Hotels and owners who refit bathrooms want a hand shower at the tub that can be shut off and throttled where the hose leaves the wall. They need a wall outlet for a shower hose, with check valves and a cross handle that controls the volume. A mixer upstream has already tempered the water.

The hand shower often lies in a full bath. Bath water must never reach the supply, even when dirt holds one part of the protection open. The handle shuts to the right and stays where it is left.

One plumber fits the outlet with ordinary hand tools. The hose must hang straight down, whatever the angle at which the pipe thread comes tight, and no gap may show at the tiles. All visible metal is polished nickel.

The maker is a brass fittings works. The volume pays for dies and moulds, but not for an assembly line. Its taper thread tool cuts 1.27 mm deep.

| Target or limit | Value |
|---|---|
| Yearly volume | 12,000 |
| Factory cost, with hose | at most 45 euros |
| Supply | 1/2-14 NPT nipple, 15.5 to 16 mm out of the tiles |
| Hose connection | G1/2, hose replaceable |
| Reach from the tiles | at most 125 mm |
| Width on the wall | at most 70 mm, hiding a 50 mm hole |
| Mass, without the loose hose | at most 700 g |
| Water | 70 °C, 10 bar; proof test 16 bar |
| Flow | 9 l/min, losing at most 0.5 bar |
| Turning force | at most 25 N on each of two opposite arms |
| Torque against a stop | 4 N m |
| Lean on the handle | 120 N downwards |
| Pull on the handle | 400 N outwards |
| Pull on the hose | 300 N downwards |

The designer's answer:

**What the wall and the bather ask**

The nipple's thread has a pitch of 25.4/14 = 1.81 mm. To point the outlet down, the plumber may need up to one more turn, so the body's distance from the tiles can't be fixed. A nominal thread is wrench tight at about 13.6 mm. With 16 mm of thread in the body there are 2.4 mm left, which is more than a turn.

Water loads are mild: 16 bar is 1.6 MPa. Hands set the harder cases: a lean on the cross, a twist against the stop, and a tug on the hose. The program lists these, and the pull on the handle, 11 to 25 % above the brief's limits.

**Choices that set the layout**

| Question | Taken | Rejected, and why |
|---|---|---|
| Closing the gap at the tiles | cover that slides on the body | fixed cover: can be left 1.81 mm off the tiles |
| Controlling the volume | quarter-turn ceramic headwork | rising spindle: the handle would move outwards and open a gap behind it |
| Placing two check valves | one in the body's branch, one in a screwed adapter | both in the branch: it would reach 12 + 2 × 11.5 = 35 mm from the axis, but a 70 mm cover with a 1 mm wall has only 34 mm inside and couldn't pass over it |
| Making the cover | 1 mm drawn brass, about 80 g | 2 mm zinc casting: about 130 g |
| Driving the spindle | broached brass insert | spline cast in the zinc: 1.5° of draft takes 0.26 mm over 10 mm, and the grooves are only 0.35 mm deep |

Pipe, body and headwork share one axis. The outlet leaves at right angles, 25 mm from the body's wall end. Sleeve and bell are dry covers.

**A cover that finds the wall**

The sleeve is 60.3 mm across and 41 mm long, with a 4 mm step on its front. It slides on the body's nose, and a rubber disc inside its back edge slides with it. Its oblong port runs against the hose nut after 2.5 mm towards the wall or 0.5 mm away from it. The step stays inside the bell's rim, so the gap, 3.5 mm at most, shows no works from the side. The disc's lip stands 1 mm proud and folds on the tiles.

**Backflow and the way in from below**

The valves point the same way in series, so either one protects if the other is held open. The upper cartridge sits in a 15 mm bore in the branch. The lower one stands on a ledge in the adapter. One flat seal between them closes the joint, squeezed from 2 to 1.5 mm when the adapter's rim meets the body's shoulder.

The adapter goes in through the sleeve's port, where no spanner reaches its sides. It therefore has a socket for a 12 mm key, with the ledge keeping the key off the valve. A torque of 20 N m keeps it in place when the hose nut is undone by hand. That gives roughly 20/(0.2 × 0.020) = 5,000 N of clamp, or 54 MPa on the branch's 92 mm² neck.

**From the hand to the ceramic discs**

The cross spans 59 mm. Its hexagon spigot is bonded in the bell's collar; the bell holds a knurled insert, and that turns the 8 mm spline. An M5 screw clamps the handle. Steel washers at the screw's head and at the spindle's end give about 54 mm² of bearing on the zinc, which creeps under steady load.

At 4 N m, two arms take 80 N each at 25 mm radius. At 15 mm radius the arm's section modulus is 21.6 mm³, so the stress is 80 × 10/21.6 = 37 MPa.

**Two paths in the hose end**

The wound casing takes the pull through a crimped, flanged sleeve that rests on the nut's shoulder. The EPDM liner takes the pressure and is crimped on a barbed tail. The tail's 6.4 mm bore has 32 mm², a little more than the headwork's 30 mm².

**Pieces and how they are made**

Dry metal parts with free shapes are zinc, which casts close to size and serves the cost aim. Wetted and threaded metal pieces made in house are brass. CW617N holds about 2 % lead, which some markets don't allow in wetted brass, so body, adapter and tail are CW510L, with at most 0.2 %, at the price of slower turning. The headwork is bought in low-lead brass to match.

| Piece | Material | Process | What it asks of the shape |
|---|---|---|---|
| Body | brass CW510L | hot forged, turned from three ends | both axes in the parting, 4° end draft, 1 mm stock |
| Sleeve | brass C260 | drawn, pierced, port milled, nickel plated | one wall thickness |
| Support disc | EPDM | compression moulded | parting on the bead, lip that strips |
| Bell, cross | zinc | die cast, bored, plated over copper | draft, cored sockets, stock in bored seats |
| Spline insert | brass CW617N | turned, knurled, broached | through spline |
| Cap | acetal | injection moulded | slides behind the barbs |
| Adapter | brass CW510L | turned, broached, plated | thread reliefs, chip room |
| Hose nut | brass CW617N | turned, flats milled, plated | wall over the thread |
| Hose tail | brass CW510L | turned | barbs open to the tool |
| Liner ferrule | brass C260 | cut from tube, crimped | ductile grade |
| Crimp sleeve | brass C260 | drawn eyelet, crimped | bend radius at the flange |
| Flat seal, hose washer | EPDM | die cut | stock thickness |

Headwork, check cartridges, O-ring, screw, steel washers, casing and liner are bought, which saves lapping and valve assembly in house.

**Factory first, then the bathroom**

1. At the factory, the headwork with its O-ring goes into the body, then the upper check valve and the support disc.
2. The lower valve and flat seal go into the adapter.
3. A washer and the insert go into the bell, and the cross is bonded on.
4. Ferrule and tail are crimped on the liner. Casing, crimp sleeve, nut and washer follow.
5. After a leak test the groups are packed apart.
6. On site, the body is taped and wrenched on by its 27 mm flats, branch down, and the disc is pushed to the wall.
7. The sleeve goes over it, then the adapter through the port.
8. Handle, washers, greased screw and cap follow, and last the hose.

**Check against the brief**

| Target | Verdict |
|---|---|
| 12,000 a year | met in the choice of processes: dies and moulds for the shaped parts, hand assembly |
| 45 euros | not costed; served by bought valves, zinc castings and the drawn sleeve, but parts, tooling share and labour must be added up before release |
| NPT supply | missed slightly: taper, pitch diameter and 16 mm length are right, but the crests are 0.06 mm low; tape seals the joint, but before release the maker needs a tool that cuts 1.27 + 0.06 = 1.33 mm deep |
| Outlet down, no gap at the tiles | missed beyond a nominal thread, with which the body ends 0.1 to 2.4 mm off the tiles, and the sleeve slides back 2.5 mm; NPT allows a nipple one turn either way, so the body can end 2.4 + 1.8 = 4.2 mm off, or touch the tiles before it points down. Before release the body needs a thread near its small limit, which can leave it 4.2 + 1.8 = 6.0 mm off, and the sleeve as much travel; its port would then cut through its front, so sleeve and body must grow by about 4 mm, still to be worked out. A small nipple leaves 0.1 mm to the tiles at best, so whether its taped joint holds with one turn less is to be tested |
| G1/2 hose | met: 12.3 mm of full thread engaged |
| Reach 125 mm | met as drawn: 110.2 to 112.5 mm with a nominal thread, 114.3 mm with a nipple one turn large; the smaller body thread and the longer body make that about 114.3 + 1.8 + 4 = 120 mm, to be checked once the length is settled |
| Width 70 mm, hole 50 mm | met: 61 mm at the bell; the lip meets the tiles at about 55 mm |
| Mass 700 g | to be tested; estimate 600 g |
| Backflow with one fault | met by two valves in series; cartridges to be tested |
| 10 bar, 70 °C, proof 16 bar | to be tested: the branch neck sees 1.6 × 15/(2 × 1.75) = 7 MPa, but the bought valves and liner are rated at 10 bar |
| 9 l/min, 0.5 bar | to be tested; 150 cm³/s through 30 mm² is 5 m/s, a velocity head of 0.125 bar. Headwork, two check valves and tail each take their share, so their losses must first be added up, from the makers' flow curves and a flow test of the tail, which is made in house; if they pass 0.5 bar, the headwork and tail need wider bores |
| Shuts to the right, stays where left | the bought headwork shuts clockwise; its friction is to be tested |
| Polished nickel | met on sleeve, bell, cross, nut and hose |
| Turning force 25 N | to be tested: 20 N at 25 mm radius if the headwork needs 1 N m |
| 4 N m at the stop | arms hold: 37 MPa, and die-cast zinc yields from about 200 MPa; the headwork's stop to be tested |
| Lean 120 N | to be tested: 120 × 39.5 mm on the spindle's hollow end (25 mm³) is 190 MPa, the weakest place in the handle. Common brass rod yields from about 200 MPa, and a bather who leans on the cross could fall, so the headwork is bought with a hard-drawn stainless spindle, which yields from about 350 MPa, at a price to be asked; the handle screw is greased, as stainless threads can seize on each other |
| Pull 400 N | screw 400/14.2 = 28 MPa; the spindle's retention to be tested |
| Hose 300 N | to be tested at the crimp |
| Ordinary tools | met: 27 mm spanner, 12 and 4 mm keys |

Two more weak spots stay open. The liner is squeezed by 32 % or more under the ferrule's beads, which is hard on rubber; if the beads cut it in a long test with hot water, they must be shallower. The nut has only 0.96 mm of brass over the thread's end under its flats, the price of a slim nut; if a spanner cracks or spreads it, the nut and the sleeve's port must be wider.

The changes to the inlet thread, the sleeve's travel and the lengths of body and sleeve aren't in the model yet: it still has the larger body thread with its low crests, and the shorter body and sleeve.

design.py (build123d, millimetres) builds the pieces and their assembly, and ends with product, the parts list, where each made piece names the folder of its shop programs. Its other words: bodies: what moves as one, the first standing still; joins: how the copies of a body hold; joints: a tree, each at 0 in the pose drawn; holds_by: the pair that keeps a setting, or hand, or load; flexible: thin and springy; stops: copies that meet at the end of a range; springs: their two ends; order: each copy with the way it comes from, and how far; show: about six seconds of the product at work; stands: false if it is held, hung or bolted down; mounted: what a wall, door or bench holds; set: formed after fitting; yearly: how many are made in a year; spec: the ratings, loads, sizes and flows of such a product.

FILE: design.py
"""Wall outlet for a shower hose, with a ceramic stop valve, two check valves and a cross handle."""
from math import radians, tan

from build123d import *


# Standard faces
NPT_L, NPT_TAPER = 16, 16  # inlet 1/2-14 NPT to ASME B1.20.1, taper 1:16, pitch diameter 19.77 at the mouth; sealed with tape
NPT_D, NPT_BORE = 21.14, 18.6  # its major and minor diameter at the mouth; the crests are cut 0.06 lower than the standard's
G_D, G_MINOR, PIPE_PITCH = 20.955, 19.1, 1.814  # G1/2 to ISO 228, for the hose nut and the headwork
FINE_PITCH = 1  # M20 x 1 on the branch
LEAD, EASE, FINE_CHAMFER, G_CHAMFER, POCKET_LEAD = 0.5, 0.3, 0.7, 1.2, 1  # chamfers and lead-ins
DRAFT, CORE_DRAFT, FORGE_DRAFT = 0.7, 1.5, 4  # die castings outside and inside, and the forging

# Sleeve and support disc. Places along the handle's axis count from the wall, depths count down from that axis.
AXIS_H = 212
SLEEVE_D, SLEEVE_L, SLEEVE_T, SLEEVE_R, OUTLET_AT = 60.3, 41, 1, 3, 25
SLEEVE_TRAVEL, PORT_PLAY = 2.5, 0.5  # sleeve and disc slide back to the wall by more than one turn of the inlet thread
RING_D, RING_H, RING_R, SLEEVE_HOLE = 47, 4, 2, 29.3  # a step inside the bell, which covers the gap when the sleeve is slid back
SLEEVE_OUTSIDE = [(SLEEVE_D / 2, SLEEVE_L, SLEEVE_R), (RING_D / 2, SLEEVE_L, RING_R - SLEEVE_T), (RING_D / 2, SLEEVE_L + RING_H, RING_R)]
SLEEVE_INSIDE = [(r - SLEEVE_T, z - SLEEVE_T, radius - side * SLEEVE_T) for (r, z, radius), side in zip(SLEEVE_OUTSIDE, (1, -1, 1))]
DISC_T, DISC_HUB, DISC_WEB_AT, DISC_STRETCH = 3, 8, 4, 0.8  # the hub's stretch keeps the sleeve's setting
DISC_RIM, DISC_GRIP, DISC_BEAD_AT, DISC_LIP = 5, 0.6, 2.5, 1  # the lip stands proud of the sleeve and folds on the wall

# Ceramic headwork G1/2, as sold; the neck between its thread and flange carries the O-ring
HEAD_THREAD, HEAD_DOWN, HEAD_UP, HEAD_CAGE, HEAD_PORT, HEAD_FLANGE, HEAD_AF = 9, 21, 30, 18.2, 10, 24, 17
SPLINE_D, SPLINE_TEETH, SPLINE_L, TURN = 8, 20, 11.5, 90
HEAD_NECK, HEAD_NECK_L, ORING_ID, ORING_CORD = 18.5, 2.3, 18, 1.8
HEAD_AT, HEAD_BORE, HEAD_SEAL_T, CERAMIC_T, DRIVER_T = 41, 15.8, 3, 2.5, 3
CERAMIC_AT = HEAD_SEAL_T - HEAD_DOWN
DRIVER_AT = CERAMIC_AT + 2 * CERAMIC_T
SPINDLE_END = HEAD_AT + HEAD_UP

CHECK_BORE, CHECK_L, CHECK_LIFT, POCKET_L = 15, 11.5, 2, 12
CHECK_SEAT, CHECK_FLOOR, POPPET_T, POPPET_STEM = 4, 10, 1.3, 2
CHECK_CORD, CHECK_GROOVE, CHECK_RING_AT = 1.5, 12.6, 2

# Body
BODY_D, BODY_L, BODY_AF, FLAT_L, BODY_BLEND, FORGE_STOCK = 31, 45.5, 27, 14, 2, 1
LAND_D, SPIGOT_L, NOSE_L = 29, 10, 7  # the disc slides on the spigot, the sleeve on the nose
INLET_L, PORT_D, SEAT_AT = 18, HEAD_PORT + 1, HEAD_AT - HEAD_DOWN
CHAMBER_D, CHAMBER_L = 21.5, 11
FLANGE_BORE, ORING_BORE, ORING_DEEP, ORING_LEAD = 26, 21.4, HEAD_NECK_L, 0.6  # a 17 mm socket enters the flange's bore
BOSS_D, BRANCH_D, BRANCH_FROM, BRANCH_END, BRANCH_NECK, FINE_RELIEF, DOWN_D = 22.5, 20, 16, 24, 18.5, 2, 9

# Flat seal, hose washer and adapter, whose rim is tightened on the body's shoulder with 20 N m: that locks it and sets the seal's squeeze
SEAL_D, SEAL_BORE, SEAL_T, SEAL_SQUEEZE, WASHER_D, WASHER_BORE, WASHER_T, SQUEEZE = 20, 13, 2, 0.25, 18.5, 11, 2, 0.2
ADAPTER_D, ADAPTER_TOP, ADAPTER_BARREL, ADAPTER_NECK, G_RELIEF, SOCKET_RELIEF = 23.5, BRANCH_FROM, 11.5, 18.3, 3, 20.4
LEDGE_BORE, LEDGE_T = 10, 1  # the ledge carries the second check valve and stops the key
KEY_AF, KEY_L, KEY_PILOT, KEY_PILOT_L, KEY_MOUTH = 12.1, 5, 12.2, 5.5, 14.2  # socket for a 12 mm hexagon key to ISO 2936
SOCKET_L = BRANCH_END + SEAL_T * (1 - SEAL_SQUEEZE) - ADAPTER_TOP
ADAPTER_L = SOCKET_L + POCKET_L + LEDGE_T + KEY_PILOT_L
OUTLET_END = ADAPTER_TOP + ADAPTER_L

# Hose end: the ferrule seals the liner on the tail, and the crimp sleeve hangs the casing on the nut's shoulder
NUT_TOP, NUT_L, NUT_D, NUT_END_D, NUT_R, NUT_FLAT, NUT_FLAT_L = 28.5, 27.5, 24.4, 22.8, 2, 0.3, 22
NUT_BORE, NUT_THREAD = 16.5, 16
TAIL_FLANGE, TAIL_T, TAIL_D, TAIL_L, TAIL_BORE, BARB_H, BARB_L, BARBS = 18.5, 1.5, 8, 12, 6.4, 0.3, 3.5, 3
TAIL_BARBS = [(TAIL_D / 2, -TAIL_L)] + [(TAIL_D / 2 + rise, k * BARB_L - TAIL_L - back) for k in range(1, BARBS + 1) for rise, back in ((BARB_H, 0.9), (BARB_H, 0.4), (0, 0))]
LINER_D, CASING_BORE = 10.5, 11.8
FERRULE_D, FERRULE_T, FERRULE_L, FERRULE_DIP, FERRULE_BEADS = 11.5, 0.4, 11, 0.5, (4.5, 4.5 + BARB_L)  # as crimped
CRIMP_D, CRIMP_T, CRIMP_R, CRIMP_L, CRIMP_DIP, CRIMP_BEADS = 16.1, 0.8, 0.5, 8, 0.7, (3, 6)  # as crimped
HOSE_TOP = OUTLET_END + WASHER_T * (1 - SQUEEZE) + TAIL_T
NUT_SEAT = HOSE_TOP + CRIMP_T - NUT_TOP
SLEEVE_PORT, PORT_STRETCH = NUT_D + 2 * PORT_PLAY, SLEEVE_TRAVEL - PORT_PLAY  # the port's ends stop the sleeve on the nut
HOSE_D, HOSE_PITCH, HOSE_GROOVE, HOSE_GROOVE_W = 14.4, 4.9, 1, 1.6
HOSE_L = AXIS_H - HOSE_TOP  # the first part of a 1.5 m hose, with the casing's interlocked strip as one wall

# Bell; its heights count from its rim
BELL_AT, BELL_D, BELL_H, BELL_R, BELL_T = SLEEVE_L + 1, 56.6, 31, 2, 2
BEAD_D, BEAD_R, FLARE_H = 61, 1.8, 8
STEP_D, STEP_TOP_D, STEP_H, COLLAR_D, COLLAR_H = 40, 31, 34, 15, 46
SOCKET_BOSS, INSERT_D, INSERT_L, INSERT_TIGHT, BORE_STOCK = 18, 12, 10, 0.04, 0.3
SPLINE_GROOVE = ((3.7, 1.2), (4.05, 4.3), (4.05, 13.7), (3.7, 16.8))  # radius and angle of one groove's corners
SPLINE_HOLE = [tuple(Vector(r, 0).rotate(Axis.Z, angle + k * 360 / SPLINE_TEETH))[:2] for k in range(SPLINE_TEETH) for r, angle in SPLINE_GROOVE]
DRIVE_AF, DRIVE_L, DRIVE_PLAY, HEX_R, SCREW_HOLE = 9, 12, 0.15, 1, 5.5  # retaining compound fills the play
PLAIN_D, PLAIN_BORE, PLAIN_T, PLAIN_SEAT = 10, 5.3, 1, 10.2  # ISO 7089 washers spread the screw's load on the zinc, at its head and on the spindle's end
INSERT_AT, INSERT_FLOOR = SPINDLE_END - INSERT_L, SPINDLE_END - BELL_AT
BELL_WEB = INSERT_FLOOR + PLAIN_T

# Cross; its heights count from the middle of the arms
CROSS_AT, NECK_D, HUB_H, CAP_D = 101.5, 12.2, 6, 21
NECK_L = CROSS_AT - BELL_AT - COLLAR_H
HUB_ROWS = [  # height, across the sides, across the corners
    (-NECK_L, NECK_D, NECK_D), (-12.5, 12.25, 12.25), (-11, 12.3, 12.3), (-9.5, 12.5, 12.5), (-7.5, 13.5, 13.5), (-6, 15.4, 15.6), (-4.5, 19.2, 20.6),
    (-3, 23.2, 26.2), (-1.5, 25.2, 29), (0, 25.7, 29.7), (1.5, 25.3, 29), (3, 24.3, 27.4), (4.5, 22.9, 24.7), (HUB_H, CAP_D, CAP_D)]
ARMS, ARM_ANGLE, ARM_BLEND = 4, 45, 4
ARM_ROWS = [  # radius, depth along the axis, thickness
    (8, 7.6, 5.6), (11, 7.6, 5.5), (14, 7.7, 5.3), (17, 8.4, 5.2), (20, 9.7, 5.4), (23, 10.7, 5.6),
    (25.5, 10.9, 5.5), (27.5, 10.2, 4.8), (28.7, 8.4, 3.4), (29.3, 6, 1.9), (29.5, 3.6, 0.7)]
RECESS_D, RECESS_L, SNAP_D, SNAP_LIP, SNAP_W = 16, 6, 17, 3.6, 2
SCREW_D, SCREW_L, SCREW_GRIP, SCREW_SEAT_D, CORED_L = 5, 35, 7, 11.5, 16  # ISO 4762 M5 x 35
LOCK_D, LOCK_T = 8.8, 1.6  # DIN 7980 lock washer
SCREW_AT = SPINDLE_END - SCREW_GRIP + SCREW_L
SCREW_SEAT = SCREW_AT - LOCK_T - PLAIN_T

# Cap
CAP_H, CAP_FACE_D = 2.6, 17
CAP_T, TAB_T, TAB_L, TABS, TAB_GAP, TAB_BARB, TAB_PLAY = 2.1, 0.85, 5.4, 6, 3.5, 0.35, 0.05
NOTCH_W, NOTCH_H, NOTCH_L = 4, 0.8, 1.8  # for a blade, on the underside

UP, DOWN = (Align.CENTER, Align.CENTER, Align.MIN), (Align.CENTER, Align.CENTER, Align.MAX)
BRANCH = Axis((0, 0, OUTLET_AT), (0, -1, 0))
BRANCH_SECTION = Plane(BRANCH.position, x_dir=(1, 0, 0), z_dir=(0, 0, -1))


def lean(height, angle=DRAFT):
    return height * tan(radians(angle))


def section(*corners, plane=Plane.XZ):
    """A half section through corners (r, z), or (r, z, radius) where it is rounded."""
    with BuildSketch(plane) as sketch:
        Polygon(*[corner[:2] for corner in corners], align=None)
        for r, z, radius in (corner for corner in corners if len(corner) == 3):
            fillet(sketch.vertices().sort_by_distance((r, z, 0))[0], radius)
    return sketch.sketch


def hexagon(across_flats, z):
    with BuildSketch(Plane.XY.offset(z)) as sketch:
        RegularPolygon(across_flats / 2, 6, major_radius=False)
    return sketch.sketch


def drive(across_flats, z, length, draft):
    """A hexagon with round corners that narrows from z along its length."""
    with BuildPart() as part:
        with BuildSketch(Plane.XY.offset(z)):
            RegularPolygon(across_flats / 2, 6, major_radius=False)
        extrude(amount=length, taper=draft)
        fillet(part.edges().group_by(Axis.Z)[1], HEX_R)
    return part.part


def ring(outer, inner, height):
    with BuildPart() as part:
        with BuildSketch():
            Circle(outer / 2)
            Circle(inner / 2, mode=Mode.SUBTRACT)
        extrude(amount=height)
    return part.part


def beaded(r, dip, beads, length):
    """The corners of a tube's wall, downward, with a bead crimped in at each depth."""
    return [*[(r - sunk, step - depth) for depth in beads for sunk, step in ((0, 1.3), (dip, 0.6), (dip, -0.6), (0, -1.3))], (r, -length)]


def forged_bar(r, start, end):
    """A round bar along z whose ends slope away from the parting at x = 0."""
    ridge = lean(r + 1, FORGE_DRAFT)
    with BuildPart() as bar:
        extrude(section((0, start - ridge), (r + 1, start), (r + 1, end), (0, end + ridge), (-r - 1, end), (-r - 1, start)), r + 1, both=True)
        Cylinder(r, 3 * end, mode=Mode.INTERSECT)
        fillet(bar.edges().filter_by(GeomType.LINE, reverse=True), BODY_BLEND)
    return bar.part


def make_body_forging():
    """The forged tee, with stock on its three ends and a spanner flat on each side."""
    r, flat, near, far = BODY_D / 2, BODY_AF / 2, OUTLET_AT - FLAT_L / 2, OUTLET_AT + FLAT_L / 2
    with BuildPart() as forging:
        add(forged_bar(r, -FORGE_STOCK, BODY_L + FORGE_STOCK))
        add(Plane(BRANCH.position, x_dir=(1, 0, 0), z_dir=BRANCH.direction) * forged_bar(BOSS_D / 2, 0, BRANCH_END + FORGE_STOCK))
        fillet(forging.edges(Select.NEW), BODY_BLEND)
        for side in (1, -1):
            notch = section((side * flat, near, 3), (side * (flat + 3), near - 3), (side * (flat + 3), far + 3), (side * flat, far, 3))
            extrude(notch, r, both=True, mode=Mode.SUBTRACT)
    return forging.part


def make_body():
    land, nose, clear = LAND_D / 2, BODY_L - NOSE_L, BODY_D
    branch, neck, pocket, floor = BRANCH_D / 2, BRANCH_NECK / 2, CHECK_BORE / 2, BRANCH_END - POCKET_L
    inlet = [((d - z / NPT_TAPER) / 2, z) for d, z in ((NPT_D, 0), (NPT_D, NPT_L), (NPT_BORE, NPT_L), (NPT_BORE, INLET_L))]
    with BuildPart() as body:
        add(make_body_forging())
        revolve(section(  # spigot and nose
            (0, 0), (land - LEAD, 0), (land, LEAD), (land, SPIGOT_L), (clear, SPIGOT_L),
            (clear, nose), (land, nose), (land, BODY_L - EASE), (land - EASE, BODY_L), (0, BODY_L)), Axis.Z, mode=Mode.INTERSECT)
        revolve(section(  # tapered inlet, port, seat, ring chamber, headwork thread, O-ring recess and flange seat
            (0, 0), *inlet, (PORT_D / 2, INLET_L),
            (PORT_D / 2, SEAT_AT), (CHAMBER_D / 2, SEAT_AT), (CHAMBER_D / 2, SEAT_AT + CHAMBER_L), (G_D / 2, SEAT_AT + CHAMBER_L),
            (G_D / 2, HEAD_AT - ORING_DEEP), (ORING_BORE / 2, HEAD_AT - ORING_DEEP), (ORING_BORE / 2, HEAD_AT - ORING_LEAD),
            (ORING_BORE / 2 + EASE, HEAD_AT), (FLANGE_BORE / 2, HEAD_AT), (FLANGE_BORE / 2, BODY_L), (0, BODY_L)), Axis.Z, mode=Mode.SUBTRACT)
        revolve(section(  # branch thread, check valve pocket and the drilling up to the chamber
            (0, 5), (DOWN_D / 2, 5), (DOWN_D / 2, floor), (pocket, floor), (pocket, BRANCH_END - POCKET_LEAD), (pocket + EASE, BRANCH_END),
            (branch - FINE_CHAMFER, BRANCH_END), (branch, BRANCH_END - FINE_CHAMFER), (branch, BRANCH_FROM + FINE_RELIEF), (neck, BRANCH_FROM + FINE_RELIEF),
            (neck, BRANCH_FROM), (BOSS_D, BRANCH_FROM), (BOSS_D, clear), (0, clear), plane=BRANCH_SECTION), BRANCH, mode=Mode.SUBTRACT)
    return body.part


def make_support_disc():
    bore, bead = (LAND_D - DISC_STRETCH) / 2, (SLEEVE_D + DISC_GRIP) / 2 - SLEEVE_T
    hub, rim, front = bore + DISC_T, bead - DISC_RIM, DISC_WEB_AT + DISC_T
    with BuildPart() as disc:
        revolve(section(
            (bore + LEAD, DISC_HUB), (bore, DISC_HUB - POCKET_LEAD), (bore, 0), (hub, 0), (hub, DISC_WEB_AT, LEAD), (rim, DISC_WEB_AT, LEAD),
            (rim, DISC_LIP), (rim + 3, -DISC_LIP), (rim + 3.5, 0.7 - DISC_LIP), (rim + 1.6, DISC_LIP),  # lip against the wall
            (bead - 1, DISC_LIP), (bead, DISC_BEAD_AT), (bead - 1.5, front, LEAD),  # bead that grips the sleeve, behind a long lead-in
            (hub, front, LEAD), (hub, DISC_HUB)), Axis.Z)
    return disc.part


def make_sleeve():
    r, hole, front = SLEEVE_D / 2, SLEEVE_HOLE / 2, SLEEVE_L + RING_H
    with BuildPart() as sleeve:
        revolve(section((r, 0), *SLEEVE_OUTSIDE, (hole, front), (hole, front - SLEEVE_T), *SLEEVE_INSIDE[::-1], (r - SLEEVE_T, 0)), Axis.Z)
        with BuildSketch(Plane((0, 0, OUTLET_AT + PORT_STRETCH / 2), x_dir=(0, 0, 1), z_dir=BRANCH.direction)):  # oblong port for adapter and hose nut
            SlotCenterToCenter(PORT_STRETCH, SLEEVE_PORT)
        extrude(amount=SLEEVE_D, mode=Mode.SUBTRACT)
    return sleeve.part


def make_flat_seal():
    return ring(SEAL_D, SEAL_BORE, SEAL_T)


def make_hose_washer():
    return ring(WASHER_D, WASHER_BORE, WASHER_T)


def make_adapter():
    r, thread, neck, pocket = ADAPTER_D / 2, G_D / 2, ADAPTER_NECK / 2, CHECK_BORE / 2
    socket, relief, ledge = BRANCH_D / 2, SOCKET_RELIEF / 2, -SOCKET_L - POCKET_L
    pilot, mouth, bore = KEY_PILOT / 2, KEY_MOUTH / 2, LEDGE_BORE / 2
    with BuildPart() as adapter:
        revolve(section(
            (socket, 0), (r - LEAD, 0), (r, -LEAD), (r, -ADAPTER_BARREL), (neck, -ADAPTER_BARREL), (neck, -ADAPTER_BARREL - G_RELIEF),
            (thread, -ADAPTER_BARREL - G_RELIEF), (thread, G_CHAMFER - ADAPTER_L), (thread - G_CHAMFER, -ADAPTER_L), (mouth, -ADAPTER_L),
            (pilot, LEAD - ADAPTER_L), (pilot, ledge - LEDGE_T), (bore, ledge - LEDGE_T), (bore, ledge), (pocket, ledge),
            (pocket, -SOCKET_L - POCKET_LEAD), (pocket + EASE, -SOCKET_L), (relief, -SOCKET_L),
            (relief, FINE_RELIEF - SOCKET_L), (socket, FINE_RELIEF - SOCKET_L)), Axis.Z)
        extrude(hexagon(KEY_AF, -ADAPTER_L), KEY_L, mode=Mode.SUBTRACT)
    return adapter.part


def make_hose_nut():
    r, end, bore = NUT_D / 2, NUT_END_D / 2, NUT_BORE / 2
    taper = (r - end) / NUT_L
    with BuildPart() as nut:
        revolve(section(
            (G_D / 2, 0), (r - EASE, 0), (r, -EASE), (end, -NUT_L, NUT_R), (bore, -NUT_L), (bore, -NUT_SEAT - EASE), (bore + EASE, -NUT_SEAT),
            (G_MINOR / 2, -NUT_SEAT), (G_MINOR / 2, -NUT_THREAD), (G_D / 2, -NUT_THREAD)), Axis.Z)
        for side in (1, -1):  # spanner flats, which follow the cone
            top, low = side * (r - NUT_FLAT), side * (r - NUT_FLAT - taper * NUT_FLAT_L)
            extrude(section((top, 0), (top + side, 0), (low + side, -NUT_FLAT_L), (low, -NUT_FLAT_L)), r, both=True, mode=Mode.SUBTRACT)
    return nut.part


def make_hose_tail():
    r, flange, bore = TAIL_D / 2, TAIL_FLANGE / 2, TAIL_BORE / 2
    with BuildPart() as tail:
        revolve(section((bore, -TAIL_L), *TAIL_BARBS, (r, 0), (flange, 0), (flange, TAIL_T), (bore, TAIL_T)), Axis.Z)
    return tail.part


def make_liner_ferrule():
    outside = [(FERRULE_D / 2, 0), *beaded(FERRULE_D / 2, FERRULE_DIP, FERRULE_BEADS, FERRULE_L)]
    with BuildPart() as ferrule:  # each bead presses the liner in behind a barb of the tail
        revolve(section(*outside, *[(r - FERRULE_T, z) for r, z in outside[::-1]]), Axis.Z)
    return ferrule.part


def make_crimp_sleeve(beads=CRIMP_BEADS, length=CRIMP_L):
    r, flange = CRIMP_D / 2, TAIL_FLANGE / 2
    outside = beaded(r, CRIMP_DIP, beads, length)
    with BuildPart() as sleeve:  # its beads lock into the casing, and its flange lies between tail and nut
        revolve(section((r - CRIMP_T, 0, CRIMP_R + CRIMP_T), (flange, 0), (flange, -CRIMP_T), (r, -CRIMP_T, CRIMP_R),
                        *outside, *[(x - CRIMP_T, z) for x, z in outside[::-1]]), Axis.Z)
    return sleeve.part

def make_bell_casting():
    """The bell as it leaves the die, with stock in the insert's seat."""
    r, collar, boss = BELL_D / 2, COLLAR_D / 2, SOCKET_BOSS / 2
    top, ceiling, crown, mouth = r - lean(BELL_H - FLARE_H), BELL_H - BELL_T, STEP_H - BELL_T, INSERT_AT - BELL_AT
    core, floor = INSERT_D / 2 - BORE_STOCK, INSERT_FLOOR - BORE_STOCK
    with BuildPart() as bell:
        with BuildSketch(Plane.XZ):
            with BuildLine():
                bead = CenterArc((BEAD_D / 2 - BEAD_R, BEAD_R), BEAD_R, -90, 130)
                Spline(bead @ 1, (r, FLARE_H), tangents=[bead % 1, (top - r, BELL_H - FLARE_H)])
                FilletPolyline((r, FLARE_H), (top, BELL_H), (STEP_D / 2, BELL_H), radius=BELL_R)
                TangentArc((STEP_TOP_D / 2, STEP_H), (STEP_D / 2, BELL_H), tangent=(1, 0))
                FilletPolyline((STEP_TOP_D / 2, STEP_H), (collar, STEP_H), (collar - lean(COLLAR_H - STEP_H), COLLAR_H), (0, COLLAR_H), radius=0.7)
                Polyline((0, COLLAR_H), (0, 0), bead @ 0)
            make_face()
        revolve(axis=Axis.Z)
        revolve(section(  # the hollow, round a boss for the insert
            (0, 0), (top - BELL_T + lean(ceiling, CORE_DRAFT), 0), (top - BELL_T, ceiling, 1), (STEP_D / 2 - 1, ceiling, 1), (STEP_TOP_D / 2, crown, 2),
            (boss + lean(crown - mouth, CORE_DRAFT), crown, 1.5), (boss, mouth, LEAD), (core, mouth),
            (core - lean(INSERT_L, CORE_DRAFT), floor, LEAD), (0, floor)), Axis.Z, mode=Mode.SUBTRACT)
        add(drive(DRIVE_AF + DRIVE_PLAY, COLLAR_H, -DRIVE_L - 1.5, CORE_DRAFT), mode=Mode.SUBTRACT)
        fillet(bell.edges(Select.LAST).group_by(Axis.Z)[0], 0.4)
        with Locations((0, 0, floor)):
            Cone(SCREW_HOLE / 2, SCREW_HOLE / 2 + lean(STEP_H - floor, 3), STEP_H - floor, align=UP, mode=Mode.SUBTRACT)
    return bell.part


def make_bell():
    r, mouth = INSERT_D / 2, INSERT_AT - BELL_AT
    with BuildPart() as bell:
        add(make_bell_casting())
        revolve(section((0, mouth), (r + EASE, mouth), (r, mouth + POCKET_LEAD), (r, INSERT_FLOOR),
                        (PLAIN_SEAT / 2, INSERT_FLOOR), (PLAIN_SEAT / 2, BELL_WEB), (0, BELL_WEB)), Axis.Z, mode=Mode.SUBTRACT)
    return bell.part


def make_spline_insert():
    with BuildPart() as insert:  # knurled lengthwise, so that it keys itself into the bell
        Cylinder((INSERT_D + INSERT_TIGHT) / 2, INSERT_L, align=UP)
        chamfer(insert.edges().group_by(Axis.Z)[-1], POCKET_LEAD, EASE, reference=insert.faces().filter_by(GeomType.CYLINDER)[0])
        with BuildSketch():  # fits the headwork's 8 mm spline of 20 teeth
            Polygon(*SPLINE_HOLE, align=None)
        extrude(amount=INSERT_L, mode=Mode.SUBTRACT)
        Cone(SPLINE_D / 2 + EASE, SPLINE_D / 2 + EASE - POCKET_LEAD, POCKET_LEAD, align=UP, mode=Mode.SUBTRACT)
    return insert.part


def make_arm():
    with BuildPart() as arm:
        for radius, depth, thickness in ARM_ROWS:
            with BuildSketch(Plane.YZ.offset(radius)):
                Ellipse(thickness / 2, depth / 2)
        loft()
    return arm.part


def make_cross_casting():
    """The cross as it leaves the die, with its hub cored."""
    recess, head, pin = RECESS_D / 2 - 0.4, SCREW_SEAT_D / 2, SCREW_HOLE / 2 - 0.2
    floor, seat = HUB_H - RECESS_L + 0.3, SCREW_SEAT - CROSS_AT
    with BuildPart() as cross:
        for height, side, corner in HUB_ROWS:  # a round neck that swells to a square cushion
            between = side + 0.4 * (corner - side)
            with BuildSketch(Plane.XY.offset(height)):
                with BuildLine():
                    quarter = Spline([Vector(d / 2, 0).rotate(Axis.Z, 22.5 * k) for k, d in enumerate((side, between, corner, between, side))],
                                     tangents=[(0, 1), (-1, 0)])
                    mirror(quarter, Plane.YZ)
                    mirror(about=Plane.XZ)
                make_face()
        loft()
        with PolarLocations(0, ARMS, ARM_ANGLE):
            add(make_arm())
        fillet(cross.edges(Select.NEW), ARM_BLEND)
        add(drive(DRIVE_AF, -NECK_L, -DRIVE_L, CORE_DRAFT))
        revolve(section((0, HUB_H), (recess, HUB_H), (recess - lean(RECESS_L, 3), floor, LEAD), (head + lean(floor - seat, 3), floor),
                        (head, seat, 0.4), (pin, seat), (pin - lean(CORED_L, CORE_DRAFT), seat - CORED_L, 1), (0, seat - CORED_L)), Axis.Z, mode=Mode.SUBTRACT)
    return cross.part


def make_cross():
    recess, groove, lip, floor = RECESS_D / 2, SNAP_D / 2, HUB_H - SNAP_LIP, HUB_H - RECESS_L
    with BuildPart() as cross:
        add(make_cross_casting())
        revolve(section((0, HUB_H), (recess + EASE, HUB_H), (recess, HUB_H - POCKET_LEAD), (recess, lip), (groove, lip), (groove, lip - SNAP_W),
                        (recess, lip - SNAP_W), (recess, floor), (0, floor)), Axis.Z, mode=Mode.SUBTRACT)  # recess and groove for the cap
        Hole(SCREW_HOLE / 2)
    return cross.part


def make_cap():
    r, tab, barb = CAP_D / 2, RECESS_D / 2 - TAB_PLAY, RECESS_D / 2 + TAB_BARB
    inner, hollow, crest = tab - TAB_T, CAP_H - CAP_T, -SNAP_LIP - TAB_BARB
    with BuildPart() as cap:
        revolve(section(  # the barb's 45 degree back takes up play and lets go when the cap is prised
            (0, CAP_H), (CAP_FACE_D / 2 + 0.7, CAP_H, 1.5), (r - 0.1, 1, 1), (r, 0), (tab, 0, 0.25), (tab, TAB_PLAY - SNAP_LIP),
            (barb, crest), (barb, crest - 0.25), (tab - 0.1, -TAB_L), (inner + 0.05, -TAB_L), (inner - 0.05, hollow, LEAD), (0, hollow)), Axis.Z)
        with BuildSketch():  # slots that part the skirt into tabs
            with PolarLocations(tab, TABS):
                Rectangle(3, TAB_GAP)
        extrude(amount=-TAB_L, taper=-3, mode=Mode.SUBTRACT)
        with Locations((r, 0, 0)):
            Box(2 * NOTCH_L, NOTCH_W, NOTCH_H, align=UP, mode=Mode.SUBTRACT)
    return cap.part


# Bought parts. The headwork's stop lugs and spindle seals are left out
def make_headwork_body():
    with BuildPart() as body:
        Cylinder(HEAD_CAGE / 2, HEAD_DOWN - 1, align=DOWN)
        with Locations((0, 0, CERAMIC_AT + CERAMIC_T)):  # windows where the water leaves
            Box(0.62 * HEAD_CAGE, 2 * HEAD_CAGE, 4.5, align=UP, mode=Mode.SUBTRACT)
        with Locations((0, 0, DRIVER_AT + DRIVER_T)):
            Cylinder(HEAD_BORE / 2, HEAD_DOWN, align=DOWN, mode=Mode.SUBTRACT)
        Cylinder(HEAD_NECK / 2, HEAD_NECK_L, align=DOWN)
        with Locations((0, 0, -HEAD_THREAD)):
            Cylinder(G_D / 2, HEAD_THREAD - HEAD_NECK_L, align=UP)
        Cylinder(HEAD_FLANGE / 2, 2.5, align=UP)
        extrude(hexagon(HEAD_AF, 2.5), 6)
        Cylinder(SPLINE_D / 2 + 2.2, HEAD_UP - SPLINE_L - 2, align=UP)
        chamfer(body.edges().group_by(Axis.Z)[-1], LEAD)
        Hole(SPLINE_D / 2 + 0.05)
    return body.part


def make_headwork_spindle():
    with BuildPart() as spindle:
        with Locations((0, 0, DRIVER_AT)):
            Cylinder(SPLINE_D / 2, HEAD_UP - DRIVER_AT, align=UP)
            Cylinder(HEAD_PORT / 2, DRIVER_T, align=UP)
            Box(2, HEAD_PORT - 1, 1, align=DOWN)  # the blade that turns the moving disc
        with Locations((0, 0, HEAD_UP)):
            Cylinder(SCREW_D / 2, 9, align=DOWN, mode=Mode.SUBTRACT)
        with BuildSketch(Plane.XY.offset(HEAD_UP)):  # the gaps between the spline's teeth
            with PolarLocations(SPLINE_D / 2 + 0.1, SPLINE_TEETH):
                Polygon((-0.6, 0), (0.1, -0.45), (0.1, 0.45), align=None)
        extrude(amount=-SPLINE_L, mode=Mode.SUBTRACT)
    return spindle.part


def make_headwork_seal():
    return ring(HEAD_BORE, HEAD_PORT, HEAD_SEAL_T / (1 - SQUEEZE))


def quadrants(radius, angle):
    """Two opposite sectors about the y axis."""
    with BuildSketch() as sketch:
        with PolarLocations(0, 2):
            Polygon((0, 0), (lean(HEAD_BORE, angle / 2), HEAD_BORE), (-lean(HEAD_BORE, angle / 2), HEAD_BORE), align=None)
        Circle(radius, mode=Mode.INTERSECT)
    return sketch.sketch


def make_fixed_disc():
    with BuildPart() as disc:
        with BuildSketch():
            Circle(HEAD_BORE / 2)
            add(quadrants(HEAD_PORT / 2, TURN - 10), mode=Mode.SUBTRACT)
            Circle(1.2)
        extrude(amount=CERAMIC_T)
    return disc.part


def make_moving_disc():
    with BuildPart() as disc:
        with BuildSketch():
            add(quadrants(HEAD_BORE / 2 - 0.3, TURN + 10))
            Circle(1.8)
        extrude(amount=CERAMIC_T)
        with Locations((0, 0, CERAMIC_T)):
            Box(2, HEAD_PORT - 1, 1, align=DOWN, mode=Mode.SUBTRACT)
    return disc.part


def make_o_ring(bore, cord):
    with BuildPart() as o_ring:
        Torus((bore + cord) / 2, cord / 2)
    return o_ring.part


def make_check_housing():
    r, groove, guide = CHECK_BORE / 2 - 0.05, CHECK_GROOVE / 2, CHECK_SEAT + POPPET_T + CHECK_LIFT
    with BuildPart() as housing:
        revolve(section((4.75, 0), (r, 0), (r, 1 - CHECK_RING_AT), (groove, 1 - CHECK_RING_AT), (groove, -1 - CHECK_RING_AT), (r, -1 - CHECK_RING_AT),
                        (r, -CHECK_L), (r - 0.8, -CHECK_L), (r - 0.8, -CHECK_SEAT), (4.75, -CHECK_SEAT)), Axis.Z)
        with BuildSketch(Plane.XY.offset(-CHECK_L)):  # three spokes carry the guide and the spring
            Circle(3)
            with PolarLocations(r / 2, 3):
                Rectangle(r - 1, 1)
        extrude(amount=CHECK_L - CHECK_FLOOR)
        with Locations((0, 0, -guide)):
            Cylinder(2, CHECK_L - guide, align=DOWN)
        Hole(POPPET_STEM / 2 + 0.1)
    return housing.part


def make_check_poppet():
    with BuildPart() as poppet:
        Cylinder(5.25, POPPET_T, align=DOWN)
        Cylinder(POPPET_STEM / 2, CHECK_L - CHECK_SEAT - CHECK_LIFT, align=DOWN)
    return poppet.part


def make_check_spring():
    return ring(5.4, 4.8, CHECK_FLOOR - CHECK_SEAT - POPPET_T)


def make_screw():
    with BuildPart() as screw:
        Cylinder(4.25, SCREW_D, align=UP)
        extrude(hexagon(4, SCREW_D), -2.5, mode=Mode.SUBTRACT)
        Cylinder(SCREW_D / 2, SCREW_L, align=DOWN)
        chamfer(screw.edges().group_by(Axis.Z)[0], LEAD)
    return screw.part


def make_plain_washer():
    return ring(PLAIN_D, PLAIN_BORE, PLAIN_T)


def make_lock_washer():
    with BuildPart() as washer:
        add(ring(LOCK_D, LOCK_D - 2 * LOCK_T, LOCK_T))
        with Locations(Location((LOCK_D / 2, 0, LOCK_T / 2), (30, 0, 0))):  # the slanting split
            Box(LOCK_D / 2, EASE, 4 * LOCK_T, mode=Mode.SUBTRACT)
    return washer.part


def make_hose():
    r, bore, start = HOSE_D / 2, CASING_BORE / 2, CRIMP_L + 1
    root, wide, narrow = r - HOSE_GROOVE, HOSE_GROOVE_W / 2 + 0.2, HOSE_GROOVE_W / 2 - 0.3
    with BuildPart() as turn:  # one turn of the seam between the casing's windings
        sweep(section((root, -narrow), (r + 0.3, -wide), (r + 0.3, wide), (root, narrow)), Helix(HOSE_PITCH, HOSE_PITCH, r, mode=Mode.PRIVATE), is_frenet=True)
    with BuildPart() as hose:
        revolve(section((bore, 0), (r, 0), *beaded(r, CRIMP_DIP, CRIMP_BEADS, HOSE_L), (bore, -HOSE_L)), Axis.Z)  # with the dents of the crimp
        with Locations([(0, 0, -start - k * HOSE_PITCH) for k in range(1, round((HOSE_L - start) / HOSE_PITCH) + 2)]):
            add(turn.part, mode=Mode.SUBTRACT)
    return hose.part


def make_hose_liner():
    return ring(LINER_D, TAIL_D, HOSE_L)


def axial(distance):
    """A place on the handle's axis, so far from the wall."""
    return Location((0, -distance, AXIS_H), (90, 0, 0))


def below(depth):
    """A place on the outlet's axis, so far under the handle's axis."""
    return Location((0, -OUTLET_AT, AXIS_H - depth))


CHECKS = (BRANCH_END - POCKET_L, ADAPTER_TOP + SOCKET_L + POCKET_L - CHECK_L)

if __name__ == "__main__":
    assembly = Compound(children=[
        axial(0) * make_body(),  # Body-1
        axial(0) * make_support_disc(),  # Support disc-1
        axial(0) * make_sleeve(),  # Sleeve-1
        axial(HEAD_AT - ORING_DEEP / 2) * make_o_ring(ORING_ID, ORING_CORD),  # Headwork O-ring-1
        axial(HEAD_AT) * make_headwork_body(),  # Headwork body-1
        axial(HEAD_AT) * make_headwork_spindle(),  # Headwork spindle-1
        axial(HEAD_AT + CERAMIC_AT - HEAD_SEAL_T / (1 - SQUEEZE)) * make_headwork_seal(),  # Headwork seal-1
        axial(HEAD_AT + CERAMIC_AT) * make_fixed_disc(),  # Headwork fixed disc-1
        axial(HEAD_AT + CERAMIC_AT + CERAMIC_T) * make_moving_disc(),  # Headwork moving disc-1
        axial(INSERT_AT) * make_spline_insert(),  # Spline insert-1
        axial(BELL_AT) * make_bell(),  # Bell-1
        axial(CROSS_AT) * make_cross(),  # Cross-1
        *[axial(place) * make_plain_washer() for place in (SCREW_SEAT, SPINDLE_END)],  # Plain washer
        axial(SCREW_SEAT + PLAIN_T) * make_lock_washer(),  # Lock washer-1
        axial(SCREW_AT) * make_screw(),  # Handle screw-1
        axial(CROSS_AT + HUB_H) * Rot(0, 0, -90) * make_cap(),  # Cap-1
        *[below(top) * make_check_housing() for top in CHECKS],  # Check valve housing
        *[below(top + CHECK_SEAT) * make_check_poppet() for top in CHECKS],  # Check valve poppet
        *[below(top + CHECK_FLOOR) * make_check_spring() for top in CHECKS],  # Check valve spring
        *[below(top + CHECK_RING_AT) * make_o_ring(CHECK_GROOVE, CHECK_CORD) for top in CHECKS],  # Check valve O-ring
        below(BRANCH_END + SEAL_T * (1 - SEAL_SQUEEZE / 2)) * make_flat_seal(),  # Flat seal-1
        below(ADAPTER_TOP) * make_adapter(),  # Adapter-1
        below(OUTLET_END + WASHER_T * (1 - SQUEEZE / 2)) * make_hose_washer(),  # Hose washer-1
        below(HOSE_TOP) * make_hose_tail(),  # Hose tail-1
        below(HOSE_TOP) * make_liner_ferrule(),  # Liner ferrule-1
        below(HOSE_TOP) * make_crimp_sleeve(),  # Crimp sleeve-1
        below(NUT_TOP) * make_hose_nut(),  # Hose nut-1
        below(HOSE_TOP) * make_hose(),  # Hose-1
        below(AXIS_H) * make_hose_liner(),  # Hose liner-1
    ])


def made(folder, material, finish, *threads):
    return {"folder": folder, "material": material, "finish": finish, **({"threads": threads} if threads else {})}


def thread(male, d, pitch, start, end):
    """A thread between two points, or between two heights on the piece's z axis."""
    start, end = (p if isinstance(p, tuple) else (0, 0, p) for p in (start, end))
    return {"male": male, "d": d, "pitch": pitch, "from": start, "to": end}


def step(copies, way, travel):
    return {"put": copies, "from": way, "travel": travel}


def check_valve(n):
    return [f"Check valve {part}-{n}" for part in ("housing", "poppet", "spring", "O-ring")]


NICKEL, FRONT, BACK, ABOVE, UNDER = "polished nickel", (0, -1, 0), (0, 1, 0), (0, 0, 1), (0, 0, -1)
HEADWORK = "ceramic disc headwork G1/2, quarter turn, shuts clockwise, 10 bar, low-lead brass, hard-drawn stainless spindle"
CHECK = "check valve cartridge DW 15, spring loaded, 10 bar"
OPEN = {"volume": TURN, "check 1": CHECK_LIFT, "check 2": CHECK_LIFT}

product = {
    "name": "Shower hose wall outlet with stop valve",
    "yearly": 12000,
    "pieces": {
        "Body": made("body", "brass CW510L", "brass",
                     {**thread(False, NPT_D, PIPE_PITCH, 0, NPT_L), "taper": f"1:{NPT_TAPER}"},
                     thread(False, G_D, PIPE_PITCH, HEAD_AT - ORING_DEEP, SEAT_AT + CHAMBER_L),
                     thread(True, BRANCH_D, FINE_PITCH, (0, -BRANCH_END, OUTLET_AT), (0, -BRANCH_FROM - FINE_RELIEF, OUTLET_AT))),
        "Support disc": made("support_disc", "rubber EPDM", "black rubber"),
        "Sleeve": made("sleeve", "brass C260", NICKEL),
        "Spline insert": made("spline_insert", "brass CW617N", "brass"),
        "Bell": made("bell", "zinc", NICKEL),
        "Cross": made("cross", "zinc", NICKEL),
        "Cap": made("cap", "acetal (POM)", "white plastic"),
        "Flat seal": made("flat_seal", "rubber EPDM", "grey rubber"),
        "Adapter": made("adapter", "brass CW510L", NICKEL,
                        thread(False, BRANCH_D, FINE_PITCH, 0, FINE_RELIEF - SOCKET_L),
                        thread(True, G_D, PIPE_PITCH, -ADAPTER_L, -ADAPTER_BARREL - G_RELIEF)),
        "Hose washer": made("hose_washer", "rubber EPDM", "black rubber"),
        "Hose tail": made("hose_tail", "brass CW510L", "brass"),
        "Liner ferrule": {**made("liner_ferrule", "brass C260", "brass"), "set": True},
        "Crimp sleeve": {**made("crimp_sleeve", "brass C260", "brass"), "set": True},
        "Hose nut": made("hose_nut", "brass CW617N", NICKEL, thread(False, G_D, PIPE_PITCH, 0, -NUT_THREAD)),
        "Headwork body": {"bought": HEADWORK, "material": "brass", "finish": "brass", "grams": 42.2, "threads": [thread(True, G_D, PIPE_PITCH, -HEAD_THREAD, -HEAD_NECK_L)]},
        "Headwork spindle": {"bought": HEADWORK, "material": "stainless steel 304", "finish": "stainless steel", "grams": 11.5, "threads": [thread(False, SCREW_D, 0.8, HEAD_UP, HEAD_UP - 9)]},
        "Headwork seal": {"bought": HEADWORK, "material": "rubber", "finish": "black rubber", "grams": 0.7, "flexible": True},
        "Headwork fixed disc": {"bought": HEADWORK, "material": "ceramic", "finish": "white ceramic", "grams": 1.5},
        "Headwork moving disc": {"bought": HEADWORK, "material": "ceramic", "finish": "white ceramic", "grams": 1},
        "Headwork O-ring": {"bought": f"ORING {ORING_ID}x{ORING_CORD}", "material": "rubber EPDM"},
        "Check valve housing": {"bought": CHECK, "material": "acetal (POM)", "finish": "white plastic", "grams": 0.9},
        "Check valve poppet": {"bought": CHECK, "material": "acetal (POM)", "finish": "blue plastic", "grams": 0.2},
        "Check valve spring": {"bought": CHECK, "material": "stainless steel 304", "finish": "stainless steel", "grams": 0.1},
        "Check valve O-ring": {"bought": CHECK, "material": "rubber EPDM", "finish": "black rubber", "grams": 0.1},
        "Plain washer": {"bought": f"ISO7089 M{SCREW_D}", "material": "stainless steel 304", "finish": "stainless steel"},
        "Lock washer": {"bought": "spring lock washer M5, DIN 7980, square section, 5.1 x 8.8 x 1.6", "material": "stainless spring steel 301",
                        "finish": "stainless steel", "grams": 0.42},
        "Handle screw": {"bought": f"ISO4762 M{SCREW_D}x{SCREW_L}", "material": "stainless steel 304", "finish": "stainless steel"},
        "Hose": {"bought": f"shower hose casing {HOSE_D} x {CASING_BORE}, interlocked strip 0.2, plated", "material": "stainless steel 304", "finish": NICKEL,
                 "grams": 25, "flexible": True},
        "Hose liner": {"bought": f"drinking water hose {TAIL_D} x {LINER_D}, EPDM, 10 bar in its casing", "material": "rubber EPDM", "finish": "black rubber",
                       "grams": 7, "flexible": True},
    },
    "bodies": {
        "valve": ["Body-1"],
        "handle": ["Headwork spindle-1", "Headwork moving disc-1", "Spline insert-1", "Bell-1", "Cross-1",
                   "Plain washer-1", "Plain washer-2", "Lock washer-1", "Handle screw-1", "Cap-1"],
        "sleeve": ["Sleeve-1", "Support disc-1"],
        "poppet 1": ["Check valve poppet-1"],
        "poppet 2": ["Check valve poppet-2"],
    },

    "joins": [
        ["Support disc-1", "Sleeve-1", "press"],
        ["Spline insert-1", "Bell-1", "press"],  # knurled
        ["Cross-1", "Bell-1", "glue"],  # the handle is one assembly; its hexagon carries the torque
        ["Cap-1", "Cross-1", "snap"],
        ["Crimp sleeve-1", "Hose-1", "crimp"],
        ["Liner ferrule-1", "Hose liner-1", "crimp"],
        ["Hose tail-1", "Hose liner-1", "press"],  # barbed
    ],
    "joints": [
        # The stops, and the friction that keeps a setting, are inside the headwork and aren't listed
        {"name": "volume", "type": "hinge", "on": "valve", "moves": "handle", "at": axial(HEAD_AT).position, "axis": FRONT, "range": [0, TURN]},
        {"name": "to wall", "type": "slide", "on": "valve", "moves": "sleeve", "at": axial(0).position, "axis": BACK,
         "range": [-PORT_PLAY, SLEEVE_TRAVEL], "holds_by": ["Support disc-1", "Body-1"]},
        # Water opens each poppet, and its spring shuts it.
        *[{"name": f"check {n}", "type": "slide", "on": "valve", "moves": f"poppet {n}", "at": below(top + CHECK_SEAT).position, "axis": UNDER,
           "range": [0, CHECK_LIFT], "holds_by": "load"} for n, top in enumerate(CHECKS, 1)],
    ],
    "stops": [{"joint": f"check {n}", "at": at, "between": check_valve(n)[:2]} for n in (1, 2) for at in (0, CHECK_LIFT)]
             + [{"joint": "to wall", "at": at, "between": ["Sleeve-1", "Hose nut-1"]} for at in (-PORT_PLAY, SLEEVE_TRAVEL)],
    "springs": [{"copy": f"Check valve spring-{n}", "from": ["valve", below(top + CHECK_FLOOR).position],
                 "to": [f"poppet {n}", below(top + CHECK_SEAT + POPPET_T).position]} for n, top in enumerate(CHECKS, 1)],
    "order": [
        {"put": ["Body-1"]},
        {"group": "headwork", "steps": [{"put": [f"Headwork {part}-1" for part in ("body", "spindle", "seal", "fixed disc", "moving disc")]},
                                        step(["Headwork O-ring-1"], BACK, 25)]},
        step(["@headwork"], FRONT, 55),
        step(check_valve(1), UNDER, 20),
        step(["Support disc-1"], BACK, 10),
        # The rest is fitted on site, once the body has been wrenched onto its nipple and the disc pushed up to the wall.
        step(["Sleeve-1"], FRONT, 130),
        {"group": "outlet", "steps": [{"put": ["Adapter-1"]}, step(check_valve(2), ABOVE, 30), step(["Flat seal-1"], ABOVE, 40)]},
        step(["@outlet"], UNDER, 40),
        {"group": "handle", "steps": [{"put": ["Bell-1"]}, step(["Plain washer-2"], BACK, 35), step(["Spline insert-1"], BACK, 45), step(["Cross-1"], FRONT, 20)]},
        step(["@handle"], FRONT, 175),
        step(["Plain washer-1"], FRONT, 215),
        step(["Lock washer-1"], FRONT, 220),
        step(["Handle screw-1"], FRONT, 260),
        step(["Cap-1"], FRONT, 270),
        {"group": "hose", "steps": [{"put": ["Hose liner-1"]}, step(["Liner ferrule-1"], ABOVE, 15), step(["Hose tail-1"], ABOVE, 30),
                                    step(["Hose-1"], UNDER, HOSE_L + 5), step(["Crimp sleeve-1"], UNDER, HOSE_L + 10),
                                    step(["Hose nut-1"], UNDER, HOSE_L + 45), step(["Hose washer-1"], ABOVE, 40)]},
        step(["@hose"], UNDER, 100),
    ],
    "show": [
        {"move": {"volume": TURN / 2, "check 1": CHECK_LIFT / 2, "check 2": CHECK_LIFT / 2}, "seconds": 1.5},
        {"move": OPEN, "seconds": 1.5},
        {"move": OPEN, "seconds": 1},
        {"move": dict.fromkeys(OPEN, 0), "seconds": 2},
    ],
    "stands": False,
    "mounted": ["Body-1"],
    "spec": {
        "size": [BEAD_D, DISC_LIP + CROSS_AT + HUB_H + CAP_H, None],
        "mates": [["Body-1", "1/2 NPT"], ["Adapter-1", "G1/2"]],
        # Test pressure, a hand's full torque on the stop, a lean and a pull on the cross, and a tug on the hose.
        "loads": [{"in": "Body-1", "bar": 16}, {"in": "Adapter-1", "bar": 16}, {"joint": "volume", "newton_metres": 5},
                  {"on": "Cross-1", "newtons": 150, "way": UNDER}, {"on": "Cross-1", "newtons": 445, "way": FRONT},
                  {"on": "Hose-1", "newtons": 335, "way": UNDER}],
        # The headwork and each check valve shut the passage alone. A poppet's ring gap is 1.4 wide and has the area of an 8 mm bore.
        "flows": [{"of": "water", "bar": 10, "in": axial(2).position, "out": below(AXIS_H - 2).position, "open": OPEN, "shut": {**OPEN, valve: 0}, "bore": 6}
                  for valve in OPEN],
    },
}
